**Kick-off: remote control robot puppy**

We sell online to parents of children from three years up. They want a friendly robot puppy on wheels that a small child can drive by radio at once, without assembly. Plan for 100,000 sets a year, each a dog and its handset. Most toys of this kind come back because something snapped in the parcel or in the first week, so judge every projecting feature with that in mind.

**Driving**
- At least 0.25 m/s on hard floor, and up a 5 degree slope.
- It turns both ways and backs straight. All wheels stay down when one stands on a 10 mm rug edge.
- 0.4 hours of play per charge. Our bundled charger suits a 3.6 V NiMH supply with a latched two-pole SM lead connector.
- Radio on 27.145 MHz, with 5 m of range indoors.

**Character**
- The head turns by itself, at least 20 degrees each way, and survives being twisted by hand.
- The child can change the stance of each leg by at least 10 degrees each way; it holds while driving.
- Sound, lit eyes, a response to stroking, and a picture at least 60 mm wide thrown on the floor ahead.

**Size**
- Dog: at most 290 mm long, 250 mm wide, 320 mm high and 800 g, in any pose.
- Handset: at most 145 mm wide, for small hands.

**Abuse and safety**
- A 70 N pull on anything that stands out, 30 N at a wheel against the end of a leg's travel, and a drop from 850 mm.
- EN 71-1, EN 62115 and ASTM F963. Batteries are reached only with a tool, and the fastener stays with its lid.
- Hair and carpet fibre must be kept out of the wheels.

Processes, materials and suppliers are open.

The designer's answer:

**What the floor and the child ask**

1. **Thrust.** At the 800 g limit the dog weighs 7.8 N. A 5 degree slope asks 7.8 × sin 5° = 0.7 N, and rolling drag at 5 % adds 0.4 N. Two driven wheels of 24 mm radius then need 1.1 × 24 / 2 = 13 mN m each.

2. **Abuse governs the structure.** Thirty newtons at a wheel, 89 mm from the shoulder, put 2.7 N m on a leg's stop. Seventy newtons sideways at a tyre's edge put 70 × 24 mm = 1.7 N m on its axle.

**Turning without a steering gear**

3. **Two driven front wheels steer by their difference in speed.** One drive motor with a steered axle would need a linkage and a second actuator anyway. The heavy head stands over the front wheels, and I expect at least 55 % of the weight there.

4. **The trunk bends at a waist.** A rigid trunk is simpler, but its rear tyres must scrub sideways. With 3.5 N on them, friction of 0.7 and a 140 mm wheelbase, that takes 0.34 N m. The front wheels give 2 × 1.25 N × 90 mm = 0.23 N m, so a rigid dog on soft tyres would stick. A ball between chest and rump can yaw 15 degrees each way and lets the rump trail a little. It also rolls 9 degrees. Over the 165 mm rear track the rug edge asks 3.5 degrees; set unlike, the front legs can take another 3.5 and the rear ones 1.2, which makes 8.2. Stops at 5 degrees would do only while both front legs are set alike. The rear wheels, 90 mm below the roll axis, swing out by 90 × sin 9° = 14 mm, which makes the dog about 246 mm wide at worst. A tapered spring steel leaf, 0.8 mm thick, centres the yaw, because a free rump would fold round in reverse. At 2.2 N m per radian it lets a hard floor swing the rump by only 1.7 degrees, because acetal rear tyres slide at a friction of 0.3 (3.5 N × 0.3 × 62 mm = 0.065 N m), so in tight turns the rear tyres must still slide.

5. **Soft tyres in front, hard ones behind.** Front tyres are 55 Shore A TPE, to grip; rear ones are acetal, to slide. Rear tyres of 85 Shore A TPE, at a friction of 0.4, would take 3.5 N × 0.4 × 140 mm = 0.20 N m to turn on the spot, just under the 0.23 available, and above a friction of 0.23 / (3.5 × 0.14) = 0.47 the dog would stick. Acetal slides at about 0.3 on hard floor, which takes 0.15 N m. It hardly stretches, so the rear tyre has a wider seat and costs a second mould. Round the dome its recess is undercut by 0.7 mm, 3.6 % of the radius; warm acetal can be stripped over that, but only once the mould has freed the tread, and this is still to be tried.

**Power to wheels on movable legs**

6. **Each front leg holds its own motor.** A motor in the chest would have to drive through the adjustable shoulder; a motor in the leg sends only two wires through it. A size 130 motor lies along the shin. Crown and spur stages give 3 × 2.8 × 2.7 × 2.67 = 60.5:1. At four meshes of 90 %, 0.8 mN m becomes just over 30 mN m at the wheel against the 13 needed. At 125 rpm the 48 mm tyre runs at 0.31 m/s.

7. **Acetal gears in a separate acetal case.** The two-piece case fixes the gear centres, so they don't depend on the leg's sculpted shells. There is no slip clutch. The last gear is 5.6 mm wide and takes 0.43 N m, or 54 N at its 8 mm pitch radius, at which the tyre slides under a child's hand. A tooth's root then sees at least 54 / (5.6 × 0.5 × 0.36) = 54 MPa; acetal yields at about 65 MPa, so its fatigue has yet to be calculated.

8. **Steel axles, 4 mm.** The 1.7 N m bends them to 267 MPa at the foot's boss, and to 367 MPa at most where they thin to 3.6 mm inside the hub; 3 mm would see over 630 MPa and stay bent. Drawn C10C may yield from about 350 MPa, so wire that yields above 367 MPa must be ordered. ABS bears only a light press: with 0.04 mm and a knurl alone, a rim could be pulled off and bare a steel axle to a falling child. One M2 × 20 screw through dome and rim therefore grips 5.5 mm of the axle's end; its tapped hole stops 1.5 mm short of where the axle thins. Each tyre runs 0.7 mm from the foot, and a 36 mm guard ring stands 3 mm out of the foot, and so reaches 2.3 mm into the wheel, against hair.

**Legs that click, a head that gives way**

9. **Detents, not friction, hold the stance.** A friction joint loosens with wear. Each leg's 18 mm peg enters the trunk from outside, and an acetal ring screwed on from inside keeps it there. Two sprung noses click at −15, 0 and +15 degrees. At 10 N each, 15 mm from the axis, with 55 degree flanks and some friction, they hold about 0.7 N m. Weight and wheel thrust ask about 0.25 N m. Lugs on the peg take the stop load: 130 N on each, or 13 MPa on 2.5 × 4 mm, where ABS yields at about 40 MPa.

10. **A crank swings the head.** It needs no reversing motor and no sensor. A 6 mm crank, 14 mm from the neck's axis, gives asin(6/14) = 25 degrees each way. A third motor drives it through 216:1; 0.6 mN m with a third left after losses gives 43 mN m at 35 rpm. The lever reaches the neck tube through a toothed face clutch under a 6 N spring, which slips when a child twists the head.

**Skins, seams and things that get pulled**

11. **ABS shells, 2 mm thick, injection moulded.** The trunk parts down its middle, so that the leg sockets draw straight out of the mould; a top and bottom split would need slides for all four. The head parts into face and skull, so that eyes and nose draw forward.

12. **Most of what stands out is trapped or screwed from inside.** Each ear has a tapered foot and three screws. The tag's stud and the tail's root are caught in seams. The tail is TPE, so it bends in the parcel. Nose and crown are glued.

**Supply, signals and picture**

13. **A three-cell NiMH pack, 3.6 V and 0.6 Ah, stands in the rump** and steadies the dog when it stops. Over 0.4 h it gives 1.5 A; the wheel motors are limited to 0.51 A each. It comes out for charging through a door with a captive screw. That costs the parent a screwdriver each time, but keeps the cells locked away.

14. **Projector.** The chest window's dome is the lens, with a focal length of 8.7 mm. The floor is 102 / sin 25° = 241 mm away along the beam, and focusing there puts the film 9.0 mm behind the lens, so a 3 mm picture becomes 241 / 9.0 × 3 = 80 mm wide. With the front legs set fully forward, the chest drops and tips by 3 degrees; the distance is then 93.5 / sin 28° = 199 mm, and the picture 199 / 9.0 × 3 = 66 mm. A flatter dome of 9.9 mm would give only 58 mm there, and a wider film would outgrow its 3 mm lamp.

15. **Wiring.** The wheel motors' pairs are 26 AWG and pass through windows in the pegs. Five 30 AWG wires run up the neck tube. Each kind of lead has its own plug, and leads to the left chest shell, which closes over the board, have loops.

16. **Handset.** Two rockers, 49 mm apart, and three keys press seven tactile switches in a body 126 mm wide. It runs on three AAA cells. The whip ends in a rounded tip, 6.4 mm across. Its thin steel wire can bend in the parcel; its clamped eye and glued tip have yet to be pulled with 70 N.

**Making**

- ABS, acetal, acrylic, TPE and the whip's PVC tip: injection moulded, which suits 100,000 sets a year and puts lips, bosses and bearings into the pieces. Most bosses and ribs have 0.6 degrees of draft.
- Axles and crank shaft: cold headed C10C, knurled where a part is pressed on; the axles are drilled and tapped M2 at the wheel's end.
- Cell contacts and waist leaf: stamped spring steel. Touch foil: blanked copper. Film slide: die-cut PET.
- Clutch spring coiled, whip wire bent, whip sleeve sawn from PVC tube.
- Handset bottom: its lid nut is laid in and the rim heat-staked over it.
- Bought: motors, gear pins, screws, nuts, lever washer, pack, cells, connectors, speaker, LEDs, capacitors and switches. The two boards are made to our layout, of which only outlines, holes and the places of plugs, switches and battery leads are set so far.

**Assembly and service**

1. Press pinions and worm on the motors, and load and close the three gear cases.
2. Lay drives and axles in the outer leg shells. Press on the rims, with an anvil at the axle's inner end; add tyres and domes, screw them to the axles, then close the legs.
3. Build eyes, mouth and skull; close the head round the neck tube, and add crown, collar and clutch.
4. Put each leg through its trunk shell and screw on its detent ring; screw the neck drive into the left chest shell.
5. Lay board, speaker, projector, switch, head, tag and waist in the right chest shell, plug in, and close with the left.
6. Add the waist ring, close the rump round tail and door nut, and fit pack and door.
7. Build the handset from its top shell downward.

All shells are screwed, so a returned dog can be opened; for the head, the glued crown must be prised off first.

**Check against the brief**

| Target | Verdict |
|---|---|
| 290 × 250 × 320 mm | met: about 284 × 246 × 288, each at its worst pose |
| 800 g | about 700 g by estimate; to be weighed |
| 0.25 m/s, 5 degree slope | met by calculation: 0.31 m/s, 30 against 13 mN m |
| Rug edge, 10 mm | met by calculation: 26 mm with the legs set alike, 12 mm with them set as unlike as they go |
| Turning, backing straight | to be tested, 0.15 against 0.23 N m by estimate; on a floor with much grip the rear tyres may not slide, and then the drives need more torque |
| 0.4 h | not shown: 0.6 Ah lasts 0.4 h at 1.5 A only if the pack gives its full rating; add up the mean draw and test, or fit a larger pack |
| 3.6 V charger and connector | met: three 1.2 V NiMH cells, latched two-pole SM connector |
| 27.145 MHz, 5 m | to be tested; the simple receiver is the least proven piece, and its circuit is still to be designed |
| Head 20 degrees, twist by hand | 25 degrees met; clutch slip, and the neck's stops at 35 degrees, to be tested |
| Stance 10 degrees, held | 15 degrees met; holding to be tested, 0.7 against 0.25 N m by estimate |
| Picture 60 mm | met by calculation: 80 mm at the normal stance, 66 mm with the front legs fully forward; brightness to be tested |
| Sound, eyes, stroking | speaker, lamps and touch foil are drawn; the sounds and the controllers' programs aren't part of this design and must still be supplied; to be tested |
| Handset 145 mm | met: 126 mm |
| 70 N, 30 N, 850 mm drop | to be tested |
| Hair and fibre | guarded; to be tested |
| Toy standards | to be tested; both lids have captive screws |

Weak spots that stay open: a sideways pull of 70 N at a wheel puts 6 N m on the leg's peg and its two screws, whose hold in ABS must be worked out before release. The wheel gears have no clutch; if their teeth fail, one must be added. These go first into the pull and drop tests.

design.py (build123d, millimetres) builds the pieces and their assembly, and ends with product, the parts list, where each made piece names the folder of its shop programs. Its other words: bodies: what moves as one, the first standing still; joins: how the copies of a body hold; joints: a tree, each at 0 in the pose drawn; stops: copies that meet at the end of a range; loops: pins that close a linkage; couples: gears, screws, belts and cables; followers: pushed along until they touch; rolls: how it runs on the floor; cables: drawn only; order: each copy with the way it comes from, and how far; show: about six seconds of the product at work; along: threaded on before the wire is fixed; beside: lies by the product; bends: pressed aside as the other moves; yearly: how many are made in a year; spec: the ratings, loads, sizes and flows of such a product; drives: what moves each axis. Part 1 of 4:

FILE: design.py
"""Radio-controlled toy puppy on four wheels, with its handset. The dog looks along -y; its left side is +x."""

from functools import cache
from math import acos, atan2, cos, degrees, dist, exp, hypot, pi, radians, sin, sqrt, tan, tanh

from build123d import *


# ---- Moulding and fastening
WALL = 2  # of all shells
ROUND, ROOT = WALL / 2, WALL / 4  # radii of the inside corners between their walls, and at the roots of ribs
DRAFT = 0.6  # degrees, on bosses and ribs
SLOPE = tan(radians(DRAFT))
SHUT_DRAFT = 3.5  # degrees, in windows where the halves of a mould shut on each other
LIP_H, LIP_LAND, LIP_PLAY = 1.2, 0.95, 0.1  # the stepped lip of each seam
RIB = 1.2  # at its free edge
BOSS_D, PILOT_D, CLEAR_D = 5.5, 2.1, 2.9  # for the 2.6 mm tapping screws
WELL_D, WELL_WALL, WELL_FLOOR = 5.4, 1.1, 1.8  # the recess in which a shell screw sits
SMALL_BOSS_D, SMALL_PILOT_D, SMALL_CLEAR_D = 4.6, 1.75, 2.5  # for the 2.2 mm tapping screws
BOSS_LONGEST = 22  # keeps the core pins short
FAR = 90  # past the far wall of any shell

# ---- Wheels
TYRE_D, TYRE_W, RIM_D, DOME_D, DOME_TOP = 48, 18, 42, 38.6, 20.5
AXLE_Z, AXLE_D, WHEELBASE = TYRE_D / 2, 4, 140  # the axles bear 70 N at a tyre's edge
FOOT_GAP = 0.7  # between foot and tyre

# ---- Legs, each about its own wheel. rows: middle y, half depth, inner and outer half width, at even steps from the axle up to the pivot
PIVOT_Z, LEG_SWING = 110, 15
LEGS = {
    "front": dict(y=0, wheel_x=90, pivot_y=21.5, top=16, floor_x=36, seam_x=55.5, lean=0.08, foot_r=21, stance=22, screws=[(-2.5, 64.5), (-3, 10.2)],
                  rows=[(10, 23.5, 13, 14), (13, 21.5, 15, 15.5), (10.5, 20, 14, 17), (6.5, 19, 13, 18), (11.5, 18, 12.5, 19), (20, 15.5, 11, 14.5)]),
    "rear": dict(y=WHEELBASE, wheel_x=82.5, pivot_y=2, top=17.5, floor_x=26, seam_x=51.5, lean=0.16, foot_r=20.8, stance=1, screws=[(4, 62), (2, 12.5)],
                 rows=[(3.5, 21.5, 16, 15), (6.5, 20.5, 16.5, 13), (4, 20, 15.5, 13.5), (0.5, 18.5, 14.5, 13.5), (0.5, 18, 13, 14.5), (2, 17.5, 10.5, 13.5)]),
}
HEEL, FOOT_BLEND, LEG_FULL = 20, 8, 2.45
PEG_D, PEG_L, SHOULDER_R, SHOULDER_L = 18, 4.3, 12.8, 10  # bear a splaying pull of 70 N at the wheel
STOP_R, STOP_HALF = 11.7, 15  # the two lugs on a peg: their reach, and half their angle

# ---- Trunk. rows: middle z, half width and half height, at even steps along y
TRUNK_FROM, TRUNK_TO, BREAST, RUMP_END, TRUNK_FULL = 21.5, 136, 42.5, 39, 2.25
TRUNK_ROWS = [(116, 43, 39.5), (119.5, 39.5, 38.5), (118.5, 34.5, 33.5), (114.5, 31.5, 29), (113.5, 33, 31), (111, 35, 32.5)]
NECK_AT, NECK_TILT = (0, 10.5, 161), 16
NECK = Pos(NECK_AT) * Rot(NECK_TILT, 0, 0)  # head, collar and neck drive are laid out in this frame
DECK_Z, COLLAR_TOP, COLLAR_R, NECK_R = -10.5, 1.5, 32, 27.5

# ---- Head, in the neck's frame; face and skull part at y = 0
CRANIUM_Z, CRANIUM_W, CRANIUM_FRONT, CRANIUM_BACK, CRANIUM_DOWN, CRANIUM_UP = 59.5, 48, 42.5, 52.5, 53, 49.5
MUZZLE_Z, MUZZLE_W, MUZZLE_L, MUZZLE_DOWN, MUZZLE_UP, MUZZLE_BLEND = 60, 41, 65, 27.5, 20, 14
EYE_AT, EYE_OUT, EYE_UP, EYE_D, EYE_SOCKET = Vector(24.5, -29, 81.5), 38, 22, 25, 19
EYE_WAY = Vector(sin(radians(EYE_OUT)) * cos(radians(EYE_UP)), -cos(radians(EYE_OUT)) * cos(radians(EYE_UP)), sin(radians(EYE_UP)))

UP, DOWN = (Align.CENTER, Align.CENTER, Align.MIN), (Align.CENTER, Align.CENTER, Align.MAX)
SIDES, FLIP = (1, -1), Rot(0, 180, 0)  # left and right; turned over


# ======== Sculpted skins. A form gives the distance of a point from its skin, negative inside; the skin is lofted through rings laid on it.
def egg(offset, low, high, across, along):
    """A rounded body with the half sizes low and high on each axis; across and along say how full it is (2: an ellipse)."""
    a, b, c = (abs(v / (m if v < 0 else p)) for v, m, p in zip(offset, low, high))
    return (1 - 1 / (((a**across + b**across) ** (along / across) + c**along) ** (1 / along) + 1e-9)) * (hypot(*offset) + 1e-9)


def blend(a, b, reach):
    """Two bodies run into each other with a fillet."""
    return min(a, b) - (max(reach - abs(a - b), 0) / reach) ** 3 * reach / 6


def row_at(rows, start, end, place):
    """The row at any place, on a fair curve along the given ones."""
    last = len(rows) - 1
    u = (place - start) / (end - start) * last
    held = min(max(u, 0), last)
    k = min(int(held), last - 1)
    t = held + 0.4 * tanh((u - held) / 0.4) - k
    shares = (1 - t) ** 3, 3 * t**3 - 6 * t * t + 4, -3 * t**3 + 3 * t * t + 3 * t + 1, t**3
    return [sum(s * v for s, v in zip(shares, (2 * c[0] - c[1], *c, 2 * c[-1] - c[-2])[k : k + 4])) / 6 for c in zip(*rows)]


def seam_x(end, z):
    return LEGS[end]["seam_x"] - LEGS[end]["lean"] * (z - AXLE_Z)


def foot_end(end):
    return LEGS[end]["wheel_x"] - TYRE_W / 2 - FOOT_GAP


def leg_form(end):
    leg = LEGS[end]

    def form(x, y, z):
        middle, depth, inner, outer = row_at(leg["rows"], AXLE_Z, PIVOT_Z, z)
        x -= seam_x(end, z)
        shank = egg((x, y - middle, z - min(max(z, AXLE_Z), PIVOT_Z)), (inner, depth, HEEL), (outer, depth, leg["top"]), LEG_FULL, LEG_FULL - 0.25)
        r = leg["foot_r"] - 0.03 * max(x + 0.5, 0)  # the foot is widest in the seam
        return blend(shank, egg((min(x + 0.5, 0), y, z - AXLE_Z), (12.5, r, r), (12.5, r, r), 2, 2), FOOT_BLEND)

    return form


def trunk_form(x, y, z):
    middle, width, height = row_at(TRUNK_ROWS, TRUNK_FROM, TRUNK_TO, y)
    barrel = egg((x, z - middle, y - min(max(y, TRUNK_FROM), TRUNK_TO)), (width, height, BREAST), (width, height, RUMP_END), TRUNK_FULL, TRUNK_FULL)
    y, z, c, s = y - NECK_AT[1], z - NECK_AT[2], cos(radians(NECK_TILT)), sin(radians(NECK_TILT))
    withers = egg((x, y * c + z * s, z * c - y * s + 15), (30, 30, 20), (30, 30, 10), 2, 2.5)
    return blend(barrel, withers, 14)


def head_form(x, y, z):
    x, up = abs(x), z - CRANIUM_Z
    front, back = CRANIUM_FRONT + 0.2 * up + 0.003 * up * up, CRANIUM_BACK - 0.14 * up  # the brow stands forward
    cranium = egg((x, y, up), (CRANIUM_W, front, CRANIUM_DOWN), (CRANIUM_W, back, CRANIUM_UP), 2.45 if y < 0 else 2, 2.35 if up < 0 else 2.05)
    muzzle = egg((x, z - MUZZLE_Z, y), (MUZZLE_W, MUZZLE_DOWN, MUZZLE_L), (MUZZLE_W, MUZZLE_UP, 20), 2.25, 2.8)
    skin = blend(cranium, muzzle, MUZZLE_BLEND) + 2.1 * exp(-(((x - 22) / 10) ** 2 + ((y + 44) / 17) ** 2 + ((z - 72) / 12) ** 2))  # the cheek dips in front of the eye
    off = [a - b for a, b in zip((x, y, z), EYE_SEAT[0])]
    flat = sum(a * b for a, b in zip(off, EYE_SEAT[1]))  # round each eye the face flattens into a socket
    return skin + (flat - skin) * exp(-((hypot(*off) / EYE_SOCKET) ** 3))


EYE_SEAT = tuple(EYE_AT), tuple(EYE_WAY)


def reach(form, start, way, depth=0):
    """How far it is from a point inside to the skin, or to a depth under it."""
    (x, y, z), (u, v, w), low, high = start, way, 0, FAR
    for _ in range(19):
        t = (low + high) / 2
        low, high = (t, high) if form(x + u * t, y + v * t, z + w * t) < -depth else (low, t)
    return low


def skin_point(form, start, way):
    """Where a ray from inside meets the skin, and the normal there."""
    x, y, z = point = Vector(start) + Vector(way) * reach(form, start, way)
    return point, Vector(*(form(x + a, y + b, z + c) - form(x - a, y - b, z - c) for a, b, c in ((0.7, 0, 0), (0, 0.7, 0), (0, 0, 0.7)))).normalized()


def ring(form, centre, axis, first, opening, count, crowd=0):
    """Points round an axis, on rays that open from it by an angle; crowd packs them closer toward the first."""
    axis, first, turns = Vector(axis), Vector(first), [2 * pi * k / count for k in range(count)]
    ways = [first * cos(t - crowd * sin(t)) + axis.cross(first) * sin(t - crowd * sin(t)) for t in turns]
    return [skin_point(form, centre, axis * cos(radians(opening)) + way * sin(radians(opening))) for way in ways]


@cache
def rings(name):
    """The rings of a skin from end to end, and the direction of its axis at each end."""
    x, y, z = Vector(1, 0, 0), Vector(0, 1, 0), Vector(0, 0, 1)
    if name == "head":
        return [ring(head_form, (0, -3, MUZZLE_Z), z, -y, 3 + 4.6 * k, 52, 0.35) for k in range(38)], z, z
    if name == "trunk":
        steps = [(TRUNK_FROM, 3 + 7.25 * k) for k in range(12)] + [(TRUNK_FROM + (TRUNK_TO - TRUNK_FROM) * k / 19, 90) for k in range(20)] + [(TRUNK_TO, 99.6 + 9.7 * k)
            for k in range(9)]
        return [ring(trunk_form, (0, at, row_at(TRUNK_ROWS, TRUNK_FROM, TRUNK_TO, at)[0]), -y, x, opening, 40) for at, opening in steps], y, y
    leg, form, knee = LEGS[name], leg_form(name), 62
    middle = lambda h: (seam_x(name, h) + 1, row_at(leg["rows"], AXLE_Z, PIVOT_Z, h)[0], h)
    shank = [ring(form, middle(h), z, x, opening, 28) for h, opening in [(PIVOT_Z, 6 + 14 * k) for k in range(6)] + [(PIVOT_Z - 4 * k, 90) for k in range(12)]]
    corner = Vector(leg["wheel_x"] - 6, 0, knee)  # below the knee the rings fan round the ankle, into the foot
    for k in range(20):
        t = k * pi / 38
        way, out = Vector(-cos(t), 0, -sin(t)), (corner.X - middle(knee)[0]) * cos(t) ** 2 + (knee - AXLE_Z) * sin(t) ** 2 + 9 * sin(2 * t) ** 2
        shank.append(ring(form, corner + way * out + y * (middle(knee)[1] * cos(t) ** 2), Vector(-sin(t), 0, cos(t)), -way, 90, 28))
    return shank, z, x


def fair(points):
    """A smooth closed outline through an even number of points, in two halves; unlike rates at their ends keep a loft from twisting."""
    n = len(points) // 2
    rate = lambda p, k: (p[k + 1] - p[k - 1]) * (2 / 3) - (p[k + 2] - p[k - 2]) / 12
    return Wire([Edge.make_spline(p[: n + 1], [rate(p, 0), rate(p, n) * 1.002], parameters=list(range(n + 1)), scale=False) for p in (points, points[n:] + points[:n])])


@cache
def skin(name, depth=0):
    """The solid that lies at a depth under a skin: two lofted sides, closed by a small flat at each end."""
    laid, *axes = rings(name)
    loops = [[point - normal * depth for point, normal in loop] for loop in laid]
    for k, axis in zip((0, -1), axes):
        level = sum(p.dot(axis) for p in loops[k]) / len(loops[k])
        loops[k] = [p + axis * (level - p.dot(axis)) for p in loops[k]]
    solid = Solid.make_loft([fair(loop) for loop in loops])
    return solid - slab(Plane.YZ, foot_end(name) - depth, 2 * FAR) if name in LEGS else solid


# ======== Shapes that many pieces share
def across(x):
    """A plane at x on which places are given as (y, z)."""
    return Plane.YZ.offset(x)


def sided(shapes, side):
    """Features drawn for the left side, or their mirror images for the right."""
    return [s if side > 0 else s.mirror(Plane.YZ) for s in shapes]


def both_sides(half):
    return half + [(-x, y) for x, y in half[-2:0:-1]]


def polar(r, angle, centre=(0, 0)):
    return centre[0] + r * cos(radians(angle)), centre[1] + r * sin(radians(angle))


def plane_at(plane, at):
    return Plane(plane.from_local_coords((*at, 0)), x_dir=plane.x_dir, z_dir=plane.z_dir)


def post(plane, at, d, length, grow=1):
    """A drafted round post, d across on the plane; it thickens along its length, or thins if grow is negative."""
    ends = (d / 2, d / 2 + grow * SLOPE * abs(length))
    return Solid.make_cone(*ends, abs(length), Plane(plane.from_local_coords((*at, 0)), x_dir=plane.x_dir, z_dir=plane.z_dir * (1 if length > 0 else -1)))


def bar(plane, at, size, length, grow=1, angle=0):
    """A drafted rib or pocket of that size on the plane, like a post."""
    ends = [(0, 0), (length, 2 * grow * SLOPE * abs(length))]
    return Solid.make_loft([Wire.make_rect(size[0] + more, size[1] + more).moved(plane.location * Pos(*at, h) * Rot(0, 0, angle)) for h, more in ends], ruled=True)


def corners(solid, inside=False):
    """The edges in which the faces of a solid meet in an outside corner, or in an inside one."""
    normals = {}
    for face in solid.faces():
        for edge in face.edges():
            normals.setdefault(edge, []).append(face.normal_at(edge @ 0.5))
    return ShapeList(edge for edge, (a, *b) in normals.items() if b and a.get_angle(b[0]) > 10 and solid.is_inside(edge @ 0.5 + (a - b[0]).normalized() * 0.05) == inside)


def rounded(solid, r, foot=Plane.XY):
    """A post, rib or pocket with its outside corners rounded, but for those of its foot."""
    return solid.fillet(r, [edge for edge in corners(solid) if abs(foot.to_local_coords(edge @ 0.5).Z) > 0.01])


def rooted(plane, at, d, length, r):
    """A drafted boss whose free end, d across, lies on the plane, and whose root runs into its wall with a radius."""
    root, way = d / 2 + SLOPE * abs(length), 1 if length > 0 else -1
    boss = turned([(0, 0), (d / 2, 0), (root, length), (root + r + 0.1, length), (root + r + 0.1, length + 0.1 * way), (0, length + 0.1 * way)], plane_at(plane, at))
    return boss.fillet(r, corners(boss, inside=True))


def footed(rib, z, r):
    """A rib or block that runs with a radius into the flat wall at that height."""
    box = rib.bounding_box()
    wall = bar(Plane.XY.offset(z), tuple(box.center())[:2], (box.size.X + 3 * r, box.size.Y + 3 * r), 0.1 if box.center().Z < z else -0.1, grow=0)
    joined = (rib + wall).solid()
    return joined.fillet(r, [edge for edge in corners(joined, inside=True) if abs(edge.center().Z - z) < 0.01])


def meeting(part, *solids):
    """The edges of a part in which the skins of these solids meet."""
    shells = [solid.shell() for solid in solids]
    return [edge for edge in part.edges() if all(shell.distance_to(edge @ 0.5) < 0.01 for shell in shells)]


def walled(room, wall, r, seam=Plane.YZ):
    """What a wall or boss leaves of a half shell's room; it meets the other walls with a radius, except in the seam."""
    rest = (room - wall).solid()
    return rest.fillet(r, [edge for edge in meeting(rest, wall, room) if seam.to_local_coords(edge @ 0.5).Z > GRIP_GAP])


def circles(part, z, least, most):
    """The round edges of a part at one height, between two radii."""
    return [edge for edge in part.edges().filter_by(GeomType.CIRCLE) if abs(edge.arc_center.Z - z) < 0.01 and least <= edge.radius <= most]


def turned(points, plane=Plane.XY):
    """A profile of (radius, height) turned about the plane's normal."""
    return Solid.revolve(Face(Wire.make_polygon([(r, 0, h) for r, h in points])), 360, Axis.Z).moved(plane.location)


def hexagon(flats, low, high, angle=0, plane=Plane.XY):
    """A hexagon bar with a corner at that angle."""
    return Solid.extrude(Face(Wire.make_polygon([(*polar(flats / sqrt(3), angle + 60 * k), low) for k in range(6)])), (0, 0, high - low)).moved(plane.location)


def sector(inner, outer, middle, half, low, high, plane=Plane.XY):
    """Part of a ring, half an angle to each side of its middle."""
    section = Face(Wire.make_polygon([(inner, 0, low), (outer, 0, low), (outer, 0, high), (inner, 0, high)]))
    return Solid.revolve(section, 2 * half, Axis.Z).moved(plane.location * Rot(0, 0, middle - half))


def oval(plane, half_x, half_y, full):
    """A closed curve between an ellipse (2) and a rounded box."""
    spots = [polar(1, 15 * k) for k in range(24)]
    spots = [(u / (size := (abs(u) ** full + abs(v) ** full) ** (1 / full)) * half_x, v / size * half_y, 0) for u, v in spots]
    return fair([plane.from_local_coords(p) for p in spots])


def drafted(y, way):
    """All that lies beyond y in that direction; its face leans back along x, so that a wall cut by it has draft."""
    return slab(Plane((0, y, 0), z_dir=(SLOPE * 1.1, way, 0)), 0, 2 * FAR)


def slab(plane, low, high, size=500):
    return Solid.make_box(size, size, high - low, Plane(plane.from_local_coords((-size / 2, -size / 2, low)), x_dir=plane.x_dir, z_dir=plane.z_dir))


@cache
def seam_outline(name, depth):
    """A skin's outline in its seam, at a depth under the surface."""
    plane = seam_plane(name)
    cut = skin(name, depth) & Face.make_rect(500, 500, plane)
    return cut.faces()[0]


def seam_plane(name):
    if name in LEGS:
        return Plane((LEGS[name]["seam_x"], 0, AXLE_Z), x_dir=(0, 1, 0), z_dir=(1, 0, LEGS[name]["lean"]))
    return Plane.YZ if name == "trunk" else Plane.XZ


@cache
def beyond_seam(name, side):
    """All that belongs to the other half shell. Side 1 keeps a lip, and side -1 has the step that takes it."""
    plane, land = seam_plane(name), LIP_LAND + LIP_PLAY * (side > 0)
    high = Vector(*(round(v) for v in plane.z_dir)) * -(LIP_H + LIP_PLAY * (side < 0))
    lip = Solid.extrude(seam_outline(name, land), high)
    if name not in LEGS:  # ribs and bosses end in the seam
        lip -= Solid.extrude(seam_outline(name, WALL + 0.2), high)
    if name == "trunk":  # the lip stops at neck, waist and tail
        lip = lip.cut(slab(Plane(NECK), DECK_Z - WALL - 0.5 * (side > 0), FAR), slab(Plane.ZX, 57.5 - 0.3 * side, 103 + 0.3 * side),
                      bore(26 + 0.6 * side, -8, 8, plane=TAIL))
    return slab(plane, -FAR, 0) - lip if side > 0 else slab(plane, 0, FAR) + lip


def hollow(name, side):
    """What a leg's half shell leaves of its skin."""
    return skin(name, WALL).fillet(ROUND, skin(name, WALL).faces().sort_by(Axis.X)[-1].edges()) + beyond_seam(name, side)


def pilot_hole(plane, at, d, depth):
    """A cored hole for a tapping screw; it has its size 3 mm in."""
    return post(plane, at, d + 6 * SLOPE, depth, grow=-1)


def screw_boss(plane, at, form, d=BOSS_D, pilot=PILOT_D):
    """A boss from the plane to the wall in front of it, and its pilot hole, which ends under the skin."""
    rim = [plane.from_local_coords((*polar(pilot / 2, 45 * k, at), 0)) for k in range(8)]
    depth = min(9.5 * pilot, *(reach(form, p, plane.z_dir, 1.6) for p in rim))
    return post(plane, at, d, FAR / 2), pilot_hole(plane, at, pilot, depth)


def screw_well(plane, at):
    """The well behind the plane that meets such a boss: its tube, and its hollow with the hole for the screw."""
    r = WELL_D / 2
    recess = turned([(0, 0), (CLEAR_D / 2, 0), (CLEAR_D / 2, -WELL_FLOOR), (r, -WELL_FLOOR), (r + SLOPE * FAR, -FAR), (0, -FAR)], plane_at(plane, at))
    return post(plane, at, WELL_D + 2 * WELL_WALL, -FAR * 0.7), recess


# ======== Gears and gear cases
MODULE, PRESSURE, SHIFT, BACKLASH, MESH_PLAY = 0.5, 20, 0.3, 0.06, 0.1
CRANK_MODULE = 0.6  # the neck's last stage, which carries the most
PIN_D, PIN_L, PIN_BORE, BEARING_PLAY = 2, 18, 1.94, 0.14
GEAR_PRESS, LEAD_IN, KNURL_STEP = 0.08, 0.4, 0.4  # a knurled shaft end is thinner by KNURL_STEP, so that its crests pass the bearings
CRANK_SHAFT_D, SHAFT_COLLAR = 3, (1.4, 1)  # the collar on which a gear is pressed home: how much wider than its shaft, and how long
CASE_HALF, CASE_WALL, CASE_CLEAR, CASE_EAR, LID_EAR = 7.8, 1.2, 0.4, 5.4, 3
CASE_ROUND = CASE_WALL / 2  # of inside corners; outside ones have a wall more
SPIGOT, SPIGOT_PLAY = (4.2, 1.2), 0.08  # round each screw of a case, a spigot of the base sets the lid
MOTOR_D, MOTOR_FLATS, MOTOR_L, MOTOR_BOSS_D, MOTOR_BOSS_H, MOTOR_SHAFT_L = 20.1, 15.1, 25, 6.1, 1.6, 9  # size 130 can
MOTOR_TEETH, CROWN_TEETH, PINION_TEETH, SECOND_TEETH, THIRD_TEETH, THIRD_PINION, AXLE_TEETH = 10, 30, 10, 28, 27, 12, 32  # 60.5 to 1
WORM_WHEEL_TEETH, WORM_PINION, IDLER_TEETH, CRANK_TEETH, WORM_D = 24, 11, 33, 30, 5  # 216 to 1
WORM_FROM, WORM_L, WORM_MESH, PINION_FROM, PINION_L = 2.2, 11, 9, 4, 7.5  # along the motor's shaft
PIN_END = PIN_L / 2 + 0.15


def centres(a, b, module=MODULE):
    return module * (a + b) / 2 + MESH_PLAY


def tip_r(teeth, shift=-SHIFT, module=MODULE):
    return module * (teeth / 2 + 1 + shift)


def meshed(turn, teeth, way, other):
    """The angle of a gear that meshes with one standing at turn, and lies in the direction way from it."""
    return way + 180 + 180 / other - (turn - way) * teeth / other


def bearing_of(a, b):
    return degrees(atan2(b[1] - a[1], b[0] - a[0]))


def apex(a, from_a, b, from_b):
    """The point at these distances from a and b, on the right of the way from a to b."""
    base = dist(a, b)
    return polar(from_a, bearing_of(a, b) - degrees(acos((from_a**2 + base**2 - from_b**2) / (2 * from_a * base))), a)


# The wheel drive, about the axle: x runs backward, y up and z to the dog's left
CASE_X, TRAIN_ANGLE, MOTOR_ANGLE, MOTOR_BACK, THIN_HALF = 54.5, 78, 82, 16, 5.9
AXLE_HUB, AXLE_TEETH_Z = (7.4, THIN_HALF - 0.15), (-5.4, 0.2)  # of the axle's gear: its hub across and to each side of the case's seam, and its teeth
THIRD_AT = polar(centres(AXLE_TEETH, THIRD_PINION), TRAIN_ANGLE)
SECOND_AT = polar(centres(THIRD_TEETH, PINION_TEETH), TRAIN_ANGLE, THIRD_AT)
CROWN_AT = polar(centres(SECOND_TEETH, PINION_TEETH), TRAIN_ANGLE, SECOND_AT)
CROWN_R, CROWN_ROOT, CROWN_TIP = 8.3, -3.35, -2.35
WHEEL_MOTOR = Plane((*polar(MOTOR_BACK, MOTOR_ANGLE, CROWN_AT), 0), x_dir=polar(1, MOTOR_ANGLE - 90), z_dir=polar(-1, MOTOR_ANGLE))
WHEEL_CASE_SCREWS = [polar(12.4, MOTOR_ANGLE - 38, CROWN_AT), polar(11.2, TRAIN_ANGLE - 72, THIRD_AT)]
KNEE_EAR, KNEE_EAR_HALF = (LEGS["front"]["screws"][0][0], LEGS["front"]["screws"][0][1] - AXLE_Z), 1.5

# The neck drive, in the neck's frame
NECK_DRIVE_Z, CRANK_AT, CRANK_R, CRANK_PIN_D, CRANK_SHAFT_L = -54, (14, 0), 6, 3, 22
WORM_WHEEL_AT = (4, -6.6)
WORM_WHEEL_Z, IDLER_Z, CRANK_GEAR_Z = (-5.3, -1.1, 1.1), (-4.9, -1.7, 7.6), (1.6, 7.45)  # where the teeth of each begin and end, from below
IDLER_PINION_L = 7.5
IDLER_AT = apex(WORM_WHEEL_AT, centres(IDLER_TEETH, WORM_PINION), CRANK_AT, centres(CRANK_TEETH, PINION_TEETH, CRANK_MODULE))
NECK_MOTOR = Plane((WORM_WHEEL_AT[0] - MODULE * WORM_WHEEL_TEETH / 2 - WORM_D / 2 - MESH_PLAY, WORM_WHEEL_AT[1] + WORM_MESH, 0), x_dir=(0, 0, 1), z_dir=(0, -1, 0))
NECK_CASE_SCREWS, NECK_CASE_WEB = [(2, -17.2), (6.7, 14.2)], (1.6, 0.8)  # the web closes the nook between worm wheel and motor
NECK_MOUNT_X, NECK_MOUNTS = 16, [(-26, 4), (24, 16)]  # the lid's two lugs: their outer face, and (y, z) of their holes


def spur(teeth, low, high, shift, module=MODULE):
    """Involute teeth, the first of them on +x."""
    pitch = module * teeth / 2
    base, root, tip = pitch * cos(radians(PRESSURE)), pitch - module * (1.25 - shift), tip_r(teeth, shift, module)
    involute = lambda r: degrees(tan(a := acos(min(base / r, 1))) - a)
    half = lambda r: degrees((pi * module / 2 + 2 * shift * module * tan(radians(PRESSURE)) - BACKLASH) / 2 / pitch) + involute(pitch) - involute(r)
    radii, edges = (root, (root + tip) / 2, tip), []
    for k in range(teeth):
        up, down, onward = ([(*polar(r, 360 * n / teeth + s * half(r)), low) for r in radii] for n, s in ((k, -1), (k, 1), (k + 1, -1)))
        edges += [Edge.make_three_point_arc(*up), Edge.make_line(up[2], down[2]), Edge.make_three_point_arc(*down[::-1]), Edge.make_line(down[0], onward[0])]
    return Solid.extrude(Face(Wire(edges)), (0, 0, high - low))


def bore(d, low=-FAR, high=FAR, at=(0, 0), plane=Plane.XY):
    return Solid.make_cylinder(d / 2, high - low, plane_at(plane.offset(low), at))


def lead_in(d, mouth, way, at=(0, 0), size=LEAD_IN):
    """The chamfer at the mouth of a bore that runs up (1) or down (-1) from there."""
    return turned([(0, mouth), (d / 2 + size, mouth), (d / 2 - 0.2, mouth + way * (size + 0.2)), (0, mouth + way * (size + 0.2))], plane_at(Plane.XY, at))


def compound_gear(teeth, wheel, pinion_teeth, pinion, shift=-SHIFT, pinion_module=MODULE):
    """Its pin is pressed in from the pinion's end, down to the floor of a nest."""
    with BuildPart() as gear:
        add(spur(teeth, *wheel, shift))
        add(spur(pinion_teeth, *pinion, SHIFT, pinion_module))
        add([bore(PIN_BORE), lead_in(PIN_BORE, pinion[0], 1) if pinion[0] < wheel[0] else lead_in(PIN_BORE, pinion[1], -1)], mode=Mode.SUBTRACT)
    return gear.part


def make_motor_pinion():
    with BuildPart() as pinion:
        add(spur(MOTOR_TEETH, 0, PINION_L, SHIFT))
        add([bore(PIN_BORE, 0, MOTOR_SHAFT_L - PINION_FROM), lead_in(PIN_BORE, 0, 1)], mode=Mode.SUBTRACT)  # pressed home
    return pinion.part


def make_crown_gear():
    with BuildPart() as gear:
        add(bore(2 * CROWN_R, CROWN_ROOT - 1.3, CROWN_ROOT))
        with BuildSketch(Plane.YZ.offset(CROWN_R - 1.1)) as section:
            Polygon((-0.45, CROWN_ROOT - 0.1), (0.45, CROWN_ROOT - 0.1), (0.11, CROWN_TIP), (-0.11, CROWN_TIP), align=None)
        tooth = extrude(section.sketch, 1, mode=Mode.PRIVATE)
        with PolarLocations(0, CROWN_TEETH):
            add(tooth)
        add(post(Plane.XY.offset(2.6), (0, 0), 6.5, CROWN_ROOT - 2.6))  # hub
        add(spur(PINION_TEETH, 2.6, 6.8, SHIFT))
        add([bore(PIN_BORE), lead_in(PIN_BORE, 6.8, -1)], mode=Mode.SUBTRACT)
    return gear.part


def make_second_gear():
    return compound_gear(SECOND_TEETH, (4.2, 6.4), PINION_TEETH, (0.4, 4.2))


def make_third_gear():
    return compound_gear(THIRD_TEETH, (0.8, 3.6), THIRD_PINION, (-5.6, 0.8))


def make_axle_gear():
    """Its teeth are wide enough to bear 0.43 N m, at which a tyre slides under a child's hand. Its hub fits the axle's collar either way round."""
    (hub, half), d = AXLE_HUB, AXLE_D - GEAR_PRESS
    with BuildPart() as gear:
        add(spur(AXLE_TEETH, *AXLE_TEETH_Z, -SHIFT))
        add(post(Plane.XY.offset(AXLE_TEETH_Z[1] - 2.4), (0, 0), hub + 3.6, -half), mode=Mode.SUBTRACT)  # leaves a web between hub and rim
        add([post(Plane.XY, (0, 0), hub, s * half, grow=-1) for s in SIDES])
        add([bore(d), *(lead_in(d, s * half, -s, size=0.3) for s in SIDES)], mode=Mode.SUBTRACT)
    return gear.part


def make_worm():
    lead, root, flank = pi * MODULE, WORM_D / 2 - 1.25 * MODULE, tan(radians(PRESSURE))
    gap = lambda r: lead / 4 + 0.03 + (r - WORM_D / 2) * flank  # wide enough for the wheel's straight teeth
    groove = Face(Wire.make_polygon([(r, 0, s * gap(r)) for r, s in ((root, -1), (WORM_D / 2 + 0.6, -1), (WORM_D / 2 + 0.6, 1), (root, 1))]))
    one_turn = Solid.sweep(groove, Wire([Edge.make_helix(lead, lead, WORM_D / 2)]), is_frenet=True)
    with BuildPart() as worm:
        add(bore(WORM_D + 2 * MODULE, 0, WORM_L).rotate(Axis.Z, 90))
        for k in range(-2, 3):
            add(one_turn.moved(Pos(0, 0, WORM_MESH - WORM_FROM + k * lead)), mode=Mode.SUBTRACT)
        add(bore(PIN_BORE, 0, MOTOR_SHAFT_L - WORM_FROM), mode=Mode.SUBTRACT)  # pressed home
    return worm.part


def make_worm_wheel():
    return compound_gear(WORM_WHEEL_TEETH, WORM_WHEEL_Z[1:], WORM_PINION, WORM_WHEEL_Z[:2], shift=0)


def make_idler_gear():
    (face, step, end), foot = IDLER_Z, IDLER_Z[2] - IDLER_PINION_L
    with BuildPart() as gear:
        add(compound_gear(IDLER_TEETH, (face, step), PINION_TEETH, (step, end), pinion_module=CRANK_MODULE))
        add(post(Plane.XY.offset(foot), (0, 0), 2 * tip_r(PINION_TEETH, SHIFT, CRANK_MODULE) + 0.2, step - foot))  # a collar under the pinion
        add([bore(PIN_BORE), post(Plane.XY.offset(foot), (0, 0), PIN_D + 0.4, face - foot)], mode=Mode.SUBTRACT)  # the step keeps the core pin short
    return gear.part


def make_crank_gear():
    (low, high), d, hub, rim, web = CRANK_GEAR_Z, CRANK_SHAFT_D - GEAR_PRESS, 6, 13.2, 2
    with BuildPart() as gear:
        add(spur(CRANK_TEETH, low, high, -SHIFT, CRANK_MODULE))
        add(post(Plane.XY.offset(low + web), (0, 0), rim, high), mode=Mode.SUBTRACT)  # leaves a web between hub and rim
        add(post(Plane.XY.offset(CASE_HALF - 0.15), (0, 0), hub, low + 1 - CASE_HALF))
        fillet(circles(gear, low + web, hub / 2, rim / 2 + 0.1), web / 2)
        add([bore(d), lead_in(d, low, 1, size=0.3)], mode=Mode.SUBTRACT)
    return gear.part


def motor_seat(motor, side, wall):
    """The room of a size 130 motor in one half of a case, or with a wall its outside."""
    along = Plane(motor.origin - motor.z_dir * MOTOR_L / 2, x_dir=motor.z_dir, z_dir=(0, 0, 1))
    wide, deep = (MOTOR_FLATS, MOTOR_D + 1) if abs(motor.x_dir.Z) > 0.5 else (MOTOR_D + 1, MOTOR_FLATS)
    box = bar(along, (0, 0), (MOTOR_L + 0.3 + 2 * wall, wide + 0.3 + 2 * wall), side * (deep / 2 + 0.1 + wall), grow=-1)
    return rounded((box & bore(MOTOR_D + 0.2 + 2 * wall, plane=motor).rotate(motor.location.z_axis, 90 * (wide < deep))).solid(), CASE_ROUND + wall)


def motor_nose(motor, side, nose, wall):
    """The room round the motor's shaft, or with a wall its outside."""
    start, end = CASE_WALL + 0.15 - 2 * wall, nose - 0.3 + wall
    middle = Plane(motor.origin + motor.z_dir * (start + end) / 2, x_dir=motor.z_dir, z_dir=(0, 0, 1))
    return rounded(bar(middle, (0, 0), (end - start, 7.2 + 2 * wall), side * (3.7 + wall), grow=-1), CASE_ROUND + wall)


def gear_rooms(gears, side, wall):
    """The rooms of the gears, or with a wall their outside; rooms of one depth run into each other with a radius."""
    rooms = []
    for depth in sorted({half for _, _, half in gears}):
        first, *others = (post(Plane.XY, at, 2 * (r + CASE_CLEAR + wall), side * (half + wall), grow=-1) for at, r, half in gears if half == depth)
        room = first.fuse(*others).solid()
        rooms.append(rounded(room.fillet(CASE_ROUND + CASE_WALL - wall, corners(room, inside=True)), CASE_ROUND + wall))
    return rooms


def case_rooms(side, gears, pins, thrust, shaft, shaft_d, collar, motor, nose, screws):
    """All that is hollow in one half of a gear case, and opens toward the other."""
    terminals = Plane(motor.origin - motor.z_dir * (MOTOR_L + 1), x_dir=motor.z_dir, z_dir=(0, 0, 1))
    wide, deep = (7.4, 7.5) if abs(motor.x_dir.Z) > 0.5 else (15.4, 3.3)
    depths = {at: half for at, _, half in gears}
    bosses = [rooted(Plane.XY.offset(z), at, d, side * depths[at] - z, CASE_ROUND) for at, d, z in thrust if z * side > 0]
    rooms = [room.cut(*bosses) if bosses else room for room in gear_rooms(gears, side, 0)]
    rooms += [bore(PIN_D + BEARING_PLAY, -PIN_END, PIN_END, at) for at in pins]
    floors = {at: min([half] + [z * side for on, _, z in thrust if on == at and z * side > 0]) for at, _, half in gears}
    rooms += [lead_in(PIN_D + BEARING_PLAY, side * floors[at], side, at, 0.5) for at in pins]
    rooms += [bore(shaft_d + SHAFT_COLLAR[0] + 0.4, -collar, collar, shaft)] if collar else []
    rooms += [lead_in(shaft_d + BEARING_PLAY, side * (collar or floors[shaft]), side, shaft, 0.3)]
    rooms += [bore(SPIGOT[0] + SPIGOT_PLAY, 0, SPIGOT[1] + 0.1, at) for at in screws if side > 0]
    rooms += [motor_seat(motor, side, 0), motor_nose(motor, side, nose, 0), bore(MOTOR_BOSS_D + 0.1, -1, 3, plane=motor)]
    return rooms + [bar(terminals, (0, 0), (3, wide), side * deep, grow=-SHUT_DRAFT / DRAFT)]


def case_half(side, gears, pins, thrust, shaft, shaft_d, collar, motor, nose, screws, lugs=()):
    """Base (-1) or lid (1) of a gear case. gears: (place, radius, half depth); thrust: (place, diameter, height) of the bosses that keep gears in mesh and pins upright;
    collar: how deep the room for the shaft's collar goes; nose: the length of the room round the motor's shaft."""
    r, h = SPIGOT[0] / 2, SPIGOT[1]
    with BuildPart() as case:
        add([*gear_rooms(gears, side, CASE_WALL), motor_seat(motor, side, CASE_WALL), motor_nose(motor, side, nose, CASE_WALL), *lugs])
        add([post(Plane.XY, at, 4.6, side * (PIN_END + 1), grow=-1) for at in pins] + [post(Plane.XY, shaft, shaft_d + 3.8, side * (CASE_HALF + CASE_WALL - 0.01), grow=-1)])
        add([post(Plane.XY, at, CASE_EAR + 1, LID_EAR if side > 0 else -6, grow=-1) for at in screws])
        add(case_rooms(side, gears, pins, thrust, shaft, shaft_d, collar, motor, nose, screws) + [bore(shaft_d + BEARING_PLAY, at=shaft)], mode=Mode.SUBTRACT)
        if side > 0:
            add([bore(SMALL_CLEAR_D, at=at) for at in screws], mode=Mode.SUBTRACT)
        else:
            add([turned([(0, 0), (r, 0), (r, h - 0.3), (r - 0.3, h), (0, h)], plane_at(Plane.XY, at)) for at in screws])
            add([pilot_hole(Plane.XY.offset(h), at, SMALL_PILOT_D, -8) for at in screws], mode=Mode.SUBTRACT)
    return case.part


WHEEL_CASE = dict(gears=[((0, 0), tip_r(AXLE_TEETH), THIN_HALF), (THIRD_AT, tip_r(THIRD_TEETH), THIN_HALF), (SECOND_AT, tip_r(SECOND_TEETH), CASE_HALF - 0.7),
                         (CROWN_AT, CROWN_R, CASE_HALF - 0.7)],
                  pins=[THIRD_AT, SECOND_AT, CROWN_AT], thrust=[(at, 4.6, CROWN_ROOT - 1.45) for at in (CROWN_AT, SECOND_AT)],
                  shaft=(0, 0), shaft_d=AXLE_D, collar=THIN_HALF + SHAFT_COLLAR[1], motor=WHEEL_MOTOR, nose=MOTOR_BACK - 4, screws=WHEEL_CASE_SCREWS)
NECK_CASE = dict(gears=[(CRANK_AT, tip_r(CRANK_TEETH, module=CRANK_MODULE), CASE_HALF), (IDLER_AT, tip_r(IDLER_TEETH), CASE_HALF),
                        (WORM_WHEEL_AT, tip_r(WORM_WHEEL_TEETH, 0), CASE_HALF)],
                 pins=[IDLER_AT, WORM_WHEEL_AT], thrust=[(IDLER_AT, 4, IDLER_Z[0] - 0.2), (WORM_WHEEL_AT, 4, WORM_WHEEL_Z[0] - 0.2), (WORM_WHEEL_AT, 4, WORM_WHEEL_Z[2] + 0.2)],
                 shaft=CRANK_AT, shaft_d=CRANK_SHAFT_D, collar=0, motor=NECK_MOTOR, nose=WORM_FROM + WORM_L + 1, screws=NECK_CASE_SCREWS)


def wheel_case(side):
    with BuildPart() as case:
        add(case_half(side, **WHEEL_CASE))
        add(post(Plane.XY, KNEE_EAR, BOSS_D + 4.8, side * KNEE_EAR_HALF, grow=-1))  # goes over the boss of the knee screw
        add(bore(BOSS_D + 0.25, at=KNEE_EAR), mode=Mode.SUBTRACT)
    return case.part


def make_wheel_case_base():
    return wheel_case(-1)


def make_wheel_case_lid():
    return wheel_case(1)


def neck_case(side, lugs=()):
    return case_half(side, **NECK_CASE, lugs=[post(Plane.XY, NECK_CASE_WEB, 3.4, side * (CASE_HALF - 0.5), grow=-1), *lugs])


def make_neck_case_base():
    return neck_case(-1)


def neck_lug_holes():
    return [bore(CLEAR_D, NECK_MOUNT_X - 2.4, FAR, at, Plane.YZ) for at in NECK_MOUNTS]


def make_neck_case_lid():
    (front, _), (back, high) = NECK_MOUNTS
    outlines = [(front - 3.4, 0), (-19, 0), (-19, 7.6), (front - 3.3, 7.6)], [(8, 0), (back + 3.8, 0), (back + 3.4, high + 3.6), (back - 4, high + 3.6), (8, 7.8)]
    sheets = [Solid.extrude(Face(Wire.make_polygon([(NECK_MOUNT_X - 4, y, z) for y, z in outline])), (6, 0, 0)) for outline in outlines]
    with BuildPart() as lid:
        add(neck_case(1, [sheet & bar(Plane.XY, (NECK_MOUNT_X - 1.2, 0), (2.4, FAR), 25, grow=-1) for sheet in sheets]))
        add(neck_lug_holes(), mode=Mode.SUBTRACT)
    return lid.part


# ======== Axles and wheels
FOOT_NOSE, GUARD_D, HUB_SEAT, RIM_WEB = 3, 36, 17.2, 5.6  # bearing boss and hair guard inside the wheel, and heights on the rim
RIM_WALL, RIM_EDGE = 1.6, 0.5 - TYRE_W / 2
GATE_ROOM = 0.7  # in the tyre, beside the gates of rim and dome
FRONT_AXLE_L, REAR_AXLE_L, AXLE_END, AXLE_HEAD = 49, 28, 4, 1.2  # both end AXLE_END beyond the tyre's middle
AXLE_TIP, CRANK_TIP, AXLE_BOSS_D = 8, 3.85, AXLE_D + 3.6  # lengths of the thinner, knurled ends
AXLE_GEAR_AT = CASE_X - (LEGS["front"]["wheel_x"] + AXLE_END - FRONT_AXLE_L)  # from the axle's inner end, which stands out of the case for the press's anvil
REAR_END_PLAY, RIM_PRESS = 0.1, 0.04  # ABS bears only a light press: the knurl drives, and the hub screw holds; pressed home, a wheel keeps its end play
HUB_SCREW_D, HUB_SCREW_L, AXLE_TAP = 2, 20, 6.5  # M2, through dome and rim into the axle's end; the depth of its hole there
DOME_FOOT, DOME_WALL, TYRE_BEAD = 7.2, 1.5, (1.4, 1.2)  # the dome's skirt clamps a web of the tyre on the rim, and the web's bead locks behind it


def shaft_profile(d, length, tip, head=0, seat=0):
    """A shaft from z = 0 up, with a head below or a collar under the seat of its gear, and a thinner end."""
    r, thin, wide = d / 2, (d - KNURL_STEP) / 2, (d + SHAFT_COLLAR[0]) / 2
    start = [(0, -head), (r + 1, -head), (r + 1.2, 0.2 - head), (r + 1.2, 0), (r, 0)] if head else [(0, 0), (r - 0.3, 0), (r, 0.3)]
    collar = [(r, seat - SHAFT_COLLAR[1]), (wide, seat - SHAFT_COLLAR[1]), (wide, seat), (r, seat)] if seat else []
    return start + collar + [(r, length - tip - 0.4), (thin, length - tip), (thin, length - 0.3), (thin - 0.3, length), (0, length)]


FRONT_AXLE = dict(d=AXLE_D, length=FRONT_AXLE_L, tip=AXLE_TIP, seat=AXLE_GEAR_AT - AXLE_HUB[1])
REAR_AXLE = dict(d=AXLE_D, length=REAR_AXLE_L, tip=AXLE_TIP, head=AXLE_HEAD)
CRANK_SHAFT = dict(d=CRANK_SHAFT_D, length=CRANK_SHAFT_L, tip=CRANK_TIP, seat=CASE_HALF + CASE_WALL + CRANK_GEAR_Z[0])


def shaft(tapped=0, **sizes):
    """tapped: the depth of the hole for the hub screw, drawn at the thread's full width like the nuts'."""
    with BuildPart() as pin:
        add(turned(shaft_profile(**sizes)))
        if tapped:
            add(bore(HUB_SCREW_D, sizes["length"] - tapped, FAR), mode=Mode.SUBTRACT)
    return pin.part


def make_front_axle():
    return shaft(tapped=AXLE_TAP, **FRONT_AXLE)


def make_rear_axle():
    return shaft(tapped=AXLE_TAP, **REAR_AXLE)


def make_crank_shaft():
    return shaft(**CRANK_SHAFT)


def tyre_ring(stretch, squeeze):
    """stretch: how much smaller in radius its seat is than the rim; squeeze: how far the dome presses into its web."""
    r, w, seat = TYRE_D / 2, TYRE_W / 2, RIM_D / 2 - stretch
    lip, bead, (wide, high) = DOME_D / 2 + 0.2, DOME_D / 2 - DOME_WALL - 0.1, TYRE_BEAD
    web = DOME_FOOT + squeeze
    with BuildPart() as tyre:
        with BuildSketch(Plane.XZ) as section:
            with BuildLine():
                ThreePointArc((r - 0.6, -w), (r, 0), (r - 0.5, w - 1.3))
                Polyline((r - 0.5, w - 1.3), (lip + 0.8, w), (lip, w), (lip + GATE_ROOM, web), (bead, web), (bead - 0.1, web + high), (bead - wide, web + high), (bead - wide, RIM_WEB),
                         (seat - 0.2, RIM_WEB), (seat, 2 * GATE_ROOM - w), (seat + GATE_ROOM, -w), (r - 0.6, -w))
            make_face()
            fillet(section.vertices().filter_by_position(Axis.X, r - 0.7, r), 1.2)
        revolve(axis=Axis.Z)
    return tyre.part


def make_front_tyre():
    return tyre_ring(0.5, 0.2)


def make_rear_tyre():
    """Hard, so it is only pushed on."""
    return tyre_ring(0.05, 0)


def make_rim():
    r, low, under, hub = RIM_D / 2, RIM_EDGE, RIM_WEB - RIM_WALL, -TYRE_W / 2 - FOOT_GAP + FOOT_NOSE + 0.3
    with BuildPart() as rim:
        add(turned([(r, low), (r - 0.2, RIM_WEB), (0, RIM_WEB), (0, under), (r - RIM_WALL - 0.15, under), (r - RIM_WALL, low)]))
        fillet(circles(rim, RIM_WEB, 0, r), RIM_WALL)
        add([post(Plane.XY.offset(hub), (0, 0), AXLE_BOSS_D, RIM_WEB - hub - 1), rooted(Plane.XY.offset(HUB_SEAT), (0, 0), SMALL_BOSS_D, RIM_WEB - HUB_SEAT, RIM_WALL / 2)])
        add([bar(Plane.XY, (0, 0), (RIM_D - 2.4, 1.1), RIM_WEB - 1, angle=60 * k) for k in range(3)])  # spokes
        fillet(corners(rim.solid(), inside=True).filter_by(lambda edge: edge.center().Z > 0.1), RIM_WALL / 2)
        add([bore(AXLE_D - KNURL_STEP - RIM_PRESS, hub, AXLE_END), post(Plane.XY.offset(AXLE_END - AXLE_TIP + 0.1), (0, 0), AXLE_D - RIM_PRESS, -3), lead_in(AXLE_D, hub, 1),
             post(Plane.XY.offset(HUB_SEAT), (0, 0), SMALL_CLEAR_D, AXLE_END - HUB_SEAT - 0.1, grow=-1)], mode=Mode.SUBTRACT)
    return rim.part


def make_hub_dome():
    r, w, seat = DOME_D / 2, TYRE_W / 2, HUB_SEAT + 1.3
    with BuildPart() as dome:
        with BuildSketch(Plane.XZ):
            with BuildLine():
                ThreePointArc((r, w), (12, DOME_TOP - 3.7), (2.4, DOME_TOP))
                Polyline((2.4, DOME_TOP), (2.3, seat), (SMALL_CLEAR_D / 2, seat), (SMALL_CLEAR_D / 2, HUB_SEAT), (3.5, HUB_SEAT), (3.7, DOME_TOP - 1.8))
                ThreePointArc((3.7, DOME_TOP - 1.8), (11.1, DOME_TOP - 5), (r - DOME_WALL, w - 0.4))
                Polyline((r - DOME_WALL, w - 0.4), (r - DOME_WALL, DOME_FOOT), (r, DOME_FOOT), (r, w))
            make_face()
        revolve(axis=Axis.Z)
    return dome.part


# ======== Legs
PEG_SLEEVE, PEG_SCREWS = 5, [(0, 5.6), (0, -5.6)]  # two screws go through the peg into the outer shell, one over the other against a splayed leg
PEG_KEYS, PEG_KEY_D, PLUG_WINDOW = [(6, 0), (-6, 0)], 2.6, (6.6, 5.2)  # holes for the detent ring's keys; the window passes the motor lead's plug, 5.8 x 4.5
DETENT_PLATE, DETENT_GAP, DETENT_KEY = 2.8, 0.3, 1.8  # the plate that holds a leg in: its height under the screw, its end play, and its keys
DETENT_WEB, DETENT_RIM, DETENT_RIB, DETENT_RIB_X = 2, 1.6, (2.2, 5), 4.5  # a rim and two upright ribs stiffen the plate
DETENT_R, BOW_W, BOW_T, BOW_SPAN, SPOKE_W = 15, 4, 1.4, 127, 3.6  # two bows, from a spoke at the top to a spoke at each side
DETENT_LIFT, DETENT_PRELOAD, DETENT_FLANK = 0.7, 0.2, 55  # 10 N on each nose hold 0.7 N m; weight and a spinning wheel ask 0.23
DETENT_NOSES = [90 + s * BOW_SPAN / 2 for s in SIDES]


def pivot(end):
    return LEGS[end]["pivot_y"], PIVOT_Z


def pivot_screws(end):
    return [(LEGS[end]["pivot_y"] + y, PIVOT_Z + z) for y, z in PEG_SCREWS]


def peg_end(end):
    return LEGS[end]["floor_x"] - PEG_L


def leg_screws(end):
    """The planes in which boss and well meet, and their places: the knee screw and the heel screw."""
    knee, heel = LEGS[end]["screws"]
    return [(across(CASE_X - KNEE_EAR_HALF if end == "front" else seam_x(end, knee[1]) - 2), knee), (across(foot_end(end) - BOSS_LONGEST), heel)]


def plug_window(plane, low, high):
    return rounded_post((0, 0), PLUG_WINDOW, 0.6, low, high, plane)


def leg_inner_hollows(end):
    """All that is sunk into the inner shell from outside."""
    face = plane_at(across(peg_end(end)), pivot(end))
    holes = [post(face, at, PEG_KEY_D, WALL, grow=-1) for at in PEG_KEYS] + [post(face, at, CLEAR_D + 0.2, WALL + PEG_SLEEVE, grow=-1) for at in PEG_SCREWS]
    return [screw_well(*screw)[1] for screw in leg_screws(end)] + holes + [plug_window(face, 0, WALL)]


def peg_room(end):
    """The hollow in peg and shoulder."""
    inner, outer = PEG_D / 2 - 1.4, SHOULDER_R - 1.8
    profile = [(0, WALL), (inner - 0.1, WALL), (inner, PEG_L + WALL), (outer - 0.15, PEG_L + WALL), (outer, PEG_L + SHOULDER_L + 1), (0, PEG_L + SHOULDER_L + 1)]
    return turned(profile, plane_at(across(peg_end(end)), pivot(end)))

@cache
def leg_inner(end):
    face, r, seat = plane_at(across(peg_end(end)), pivot(end)), PEG_D / 2 - 0.05, PEG_L + 0.02
    with BuildPart() as shell:
        add(skin(end))
        add(turned([(0, 0), (r - 0.4, 0), (r, 0.4), (r + 0.07, seat), (SHOULDER_R - 0.2, seat), (SHOULDER_R, seat + SHOULDER_L),
                    (0, seat + SHOULDER_L)], face))  # peg and shoulder
        with BuildSketch(face.offset(seat + 0.2)):  # stop lugs
            with PolarLocations(0, 2):
                Polygon(polar(r - 1, -STOP_HALF), *(polar(STOP_R, k * STOP_HALF) for k in (-1, 0, 1)), polar(r - 1, STOP_HALF), align=None)
        extrude(amount=0.3 - seat, taper=1)
        with BuildPart(mode=Mode.SUBTRACT):
            add([hollow(end, -1), peg_room(end)])
            add([screw_well(*screw)[0] for screw in leg_screws(end)] + [post(face.offset(WALL + PEG_SLEEVE), at, BOSS_D, -PEG_SLEEVE - 1) for at in PEG_SCREWS], mode=Mode.SUBTRACT)
        add(leg_inner_hollows(end), mode=Mode.SUBTRACT)
    return shell.part


def axle_bearing_start(end):
    return CASE_X + CASE_HALF + CASE_WALL + 0.1 if end == "front" else LEGS[end]["wheel_x"] + AXLE_END - REAR_AXLE_L + REAR_END_PLAY


def axle_bearing(end):
    """A plain land next to the wheel; further in, the bore has draft."""
    r, start, nose = (AXLE_D + BEARING_PLAY) / 2, axle_bearing_start(end), foot_end(end) + FOOT_NOSE
    return turned([(0, start), (r + SLOPE * (nose - 6 - start), start), (r, nose - 6), (r, nose), (0, nose)], plane_at(Plane.YZ, (0, AXLE_Z)))


@cache
def leg_outer(end):
    foot, form = plane_at(across(foot_end(end)), (0, AXLE_Z)), leg_form(end)
    bosses = [screw_boss(plane, at, lambda x, y, z: max(form(x, y, z), x - foot_end(end)))
              for plane, at in leg_screws(end) + [(across(peg_end(end) + WALL + PEG_SLEEVE), at) for at in pivot_screws(end)]]
    with BuildPart() as shell:
        add(skin(end))
        add([turned([(GUARD_D / 2 - 1.3, -1), (GUARD_D / 2, -1), (GUARD_D / 2 - 0.1, FOOT_NOSE), (GUARD_D / 2 - 1.2, FOOT_NOSE)], foot),
             post(foot.offset(FOOT_NOSE), (0, 0), AXLE_BOSS_D, -FOOT_NOSE - 1)])
        with BuildPart(mode=Mode.SUBTRACT):
            add(hollow(end, 1))
            add([boss for boss, _ in bosses] + [post(across(axle_bearing_start(end)), (0, AXLE_Z), AXLE_BOSS_D, 25)], mode=Mode.SUBTRACT)
            add(bar(across(seam_x(end, PIVOT_Z) + LIP_H), (pivot(end)[0], PIVOT_Z + 7), (RIB, 24), 20), mode=Mode.SUBTRACT)  # ties the pivot's bosses to the wall
            if end == "front":  # a shoulder for the gear case's ear
                add(post(across(CASE_X + KNEE_EAR_HALF), LEGS[end]["screws"][0], BOSS_D + 1.4, 20), mode=Mode.SUBTRACT)
        add([pilot for _, pilot in bosses] + [axle_bearing(end)], mode=Mode.SUBTRACT)
    return shell.part


def make_front_inner_left():
    return leg_inner("front")


def make_front_inner_right():
    return mirror(leg_inner("front"), Plane.YZ)


def make_front_outer_left():
    return leg_outer("front")


def make_front_outer_right():
    return mirror(leg_outer("front"), Plane.YZ)


def make_rear_inner_left():
    return leg_inner("rear")


def make_rear_inner_right():
    return mirror(leg_inner("rear"), Plane.YZ)


def make_rear_outer_left():
    return leg_outer("rear")


def make_rear_outer_right():
    return mirror(leg_outer("rear"), Plane.YZ)


def detent_wedge(angle, tip, width):
    """A nose of the detent, or its notch: a wedge across the bow that points down to that height."""
    foot = 0.25 + (0.2 - tip) / tan(radians(DETENT_FLANK))
    section = Face(Wire.make_polygon([(DETENT_R - width / 2, y, z) for y, z in ((-foot, 0.2), (foot, 0.2), (0.25, tip), (-0.25, tip))]))
    return Solid.extrude(section, (width, 0, 0)).rotate(Axis.Z, angle)


def make_detent_ring():
    """Its plate holds a leg in the socket; its two bows spring along the axis, and their noses click into the trunk's notches."""
    r = STOP_R + 0.2
    with BuildPart() as ring_:
        with BuildSketch():
            with BuildLine() as bows:
                CenterArc((0, 0), DETENT_R, 90 - BOW_SPAN, 2 * BOW_SPAN)
            trace(bows.edges(), BOW_W)
        extrude(amount=BOW_T)
        Cylinder(r, DETENT_WEB, align=UP)
        with BuildSketch():  # spokes, and the seats of the screws
            with PolarLocations(DETENT_R - 1.2, 3, 90 - BOW_SPAN, 2 * BOW_SPAN, endpoint=True):
                RectangleRounded(BOW_W + 2.6, SPOKE_W, 0.5)
            Rectangle(2 * DETENT_RIB_X, 2 * (r - DETENT_RIM) + 0.4)
        extrude(amount=DETENT_PLATE)
        with BuildSketch():
            with GridLocations(2 * DETENT_RIB_X, 0, 2, 1):
                Rectangle(DETENT_RIB[0], 2 * r)
            Circle(r - 0.4, mode=Mode.INTERSECT)
        extrude(amount=DETENT_RIB[1])
        add(bore(2 * r, 0, DETENT_RIB[1]) - bore(2 * (r - DETENT_RIM)))
        add([detent_wedge(a, -DETENT_GAP - DETENT_LIFT, BOW_W - 0.6) for a in DETENT_NOSES])
        with Locations(*PEG_KEYS):
            Cylinder(PEG_KEY_D / 2 - 0.1, DETENT_KEY, align=DOWN)
        add([*(bore(CLEAR_D, at=at) for at in PEG_SCREWS), plug_window(Plane.XY, DETENT_PLATE, 0)], mode=Mode.SUBTRACT)
    return ring_.part


# ======== Trunk: chest, waist and rump
WAIST_Y, WAIST_Z, WAIST_YAW, WAIST_ROLL, ROLL_Y = 78, 116.8, 15, 9, 100
WAIST = Pos(0, WAIST_Y, WAIST_Z)
CHEST_WEDGE, RING_WEDGE, TONGUE_R = 20, 19, 15  # the gap through which the ball shows
BALL_R, BALL_H, BALL_FRONT, BALL_BACK, BALL_WALL = 31.5, 26.4, 19, 18, 1.8
YAW_PIN_D, YAW_PIN_END, ROLL_D, ROLL_FLANGE_D, ROLL_HEX, ROLL_LUG = 8, 28.8, 15, 20, 24.4, (4, 11.7)
YAW_LUG = (2.5, 10)  # half width and reach of the stop on each pin
LEAF_T, LEAF_TIP, LEAF_FORK, LEAF_PLAY = 0.8, -30, -26.3, 0.15  # 2.2 N m a radian keep the rump from folding round when the dog backs
LEAF_W, LEAF_ARM = 5, (7.5, 4)  # the width of its root, and of its arm at root and tip
GRIP_GAP, CHEST_GRIP, RUMP_GRIPS = 0.6, (42, 150), [(124, 140), (148, 140), (161.5, 115)]  # ribs that pinch the aerial wire in the seam
BALL_SCREW = (13.7, 14.3)
CHEST_SCREWS = [((-14, 120), 0, 180), ((31.5, 148.8), 6, 106), ((55, 146), 0, 80), ((49, 90.5), 0, 270)]  # place, x at which boss and well meet, way to the wall
RUMP_SCREWS = [((114, 137), 0, 90), ((108.3, 94.5), 0, 180), ((166, 103), 0, 350)]
NECK_TUBE_D, NECK_RIB_Z, NECK_RIB_T, NECK_FLANGE_D, NECK_STOP, COLLAR_PEG_Y, COLLAR_PEG_D = 18, -21.4, 2.6, 24, 35, 23, 4
HOOD_X, HOOD_SLANT = 52.5, 27
SOCKET_FLOOR = 2.8  # its thickness round a leg's peg
BOARD_X, BOARD_AT, BOARD_SIZE, BOARD_T = -23.6, (23, 115), (50, 36), 1.6  # the main board stands in the right shell
BOARD_HOLES, BOARD_NOTCH = [(-21.5, -14.5), (-21.5, 14.5), (21.5, 14.5), (21.5, -6)], (6, 8)
SPEAKER_AT, SPEAKER_D, SPEAKER_RIM = (-6.5, 128.6), 28, 1.1
BAFFLE_Y, BAFFLE_FOOT, BAFFLE_HOLE = SPEAKER_AT[0] - 0.85, 113.9, 23.6  # a wall that parts the speaker's front from its back
PROJECTOR = Plane((0, -20.4, 102), x_dir=(1, 0, 0), z_dir=(0, -cos(radians(25)), -sin(radians(25))))
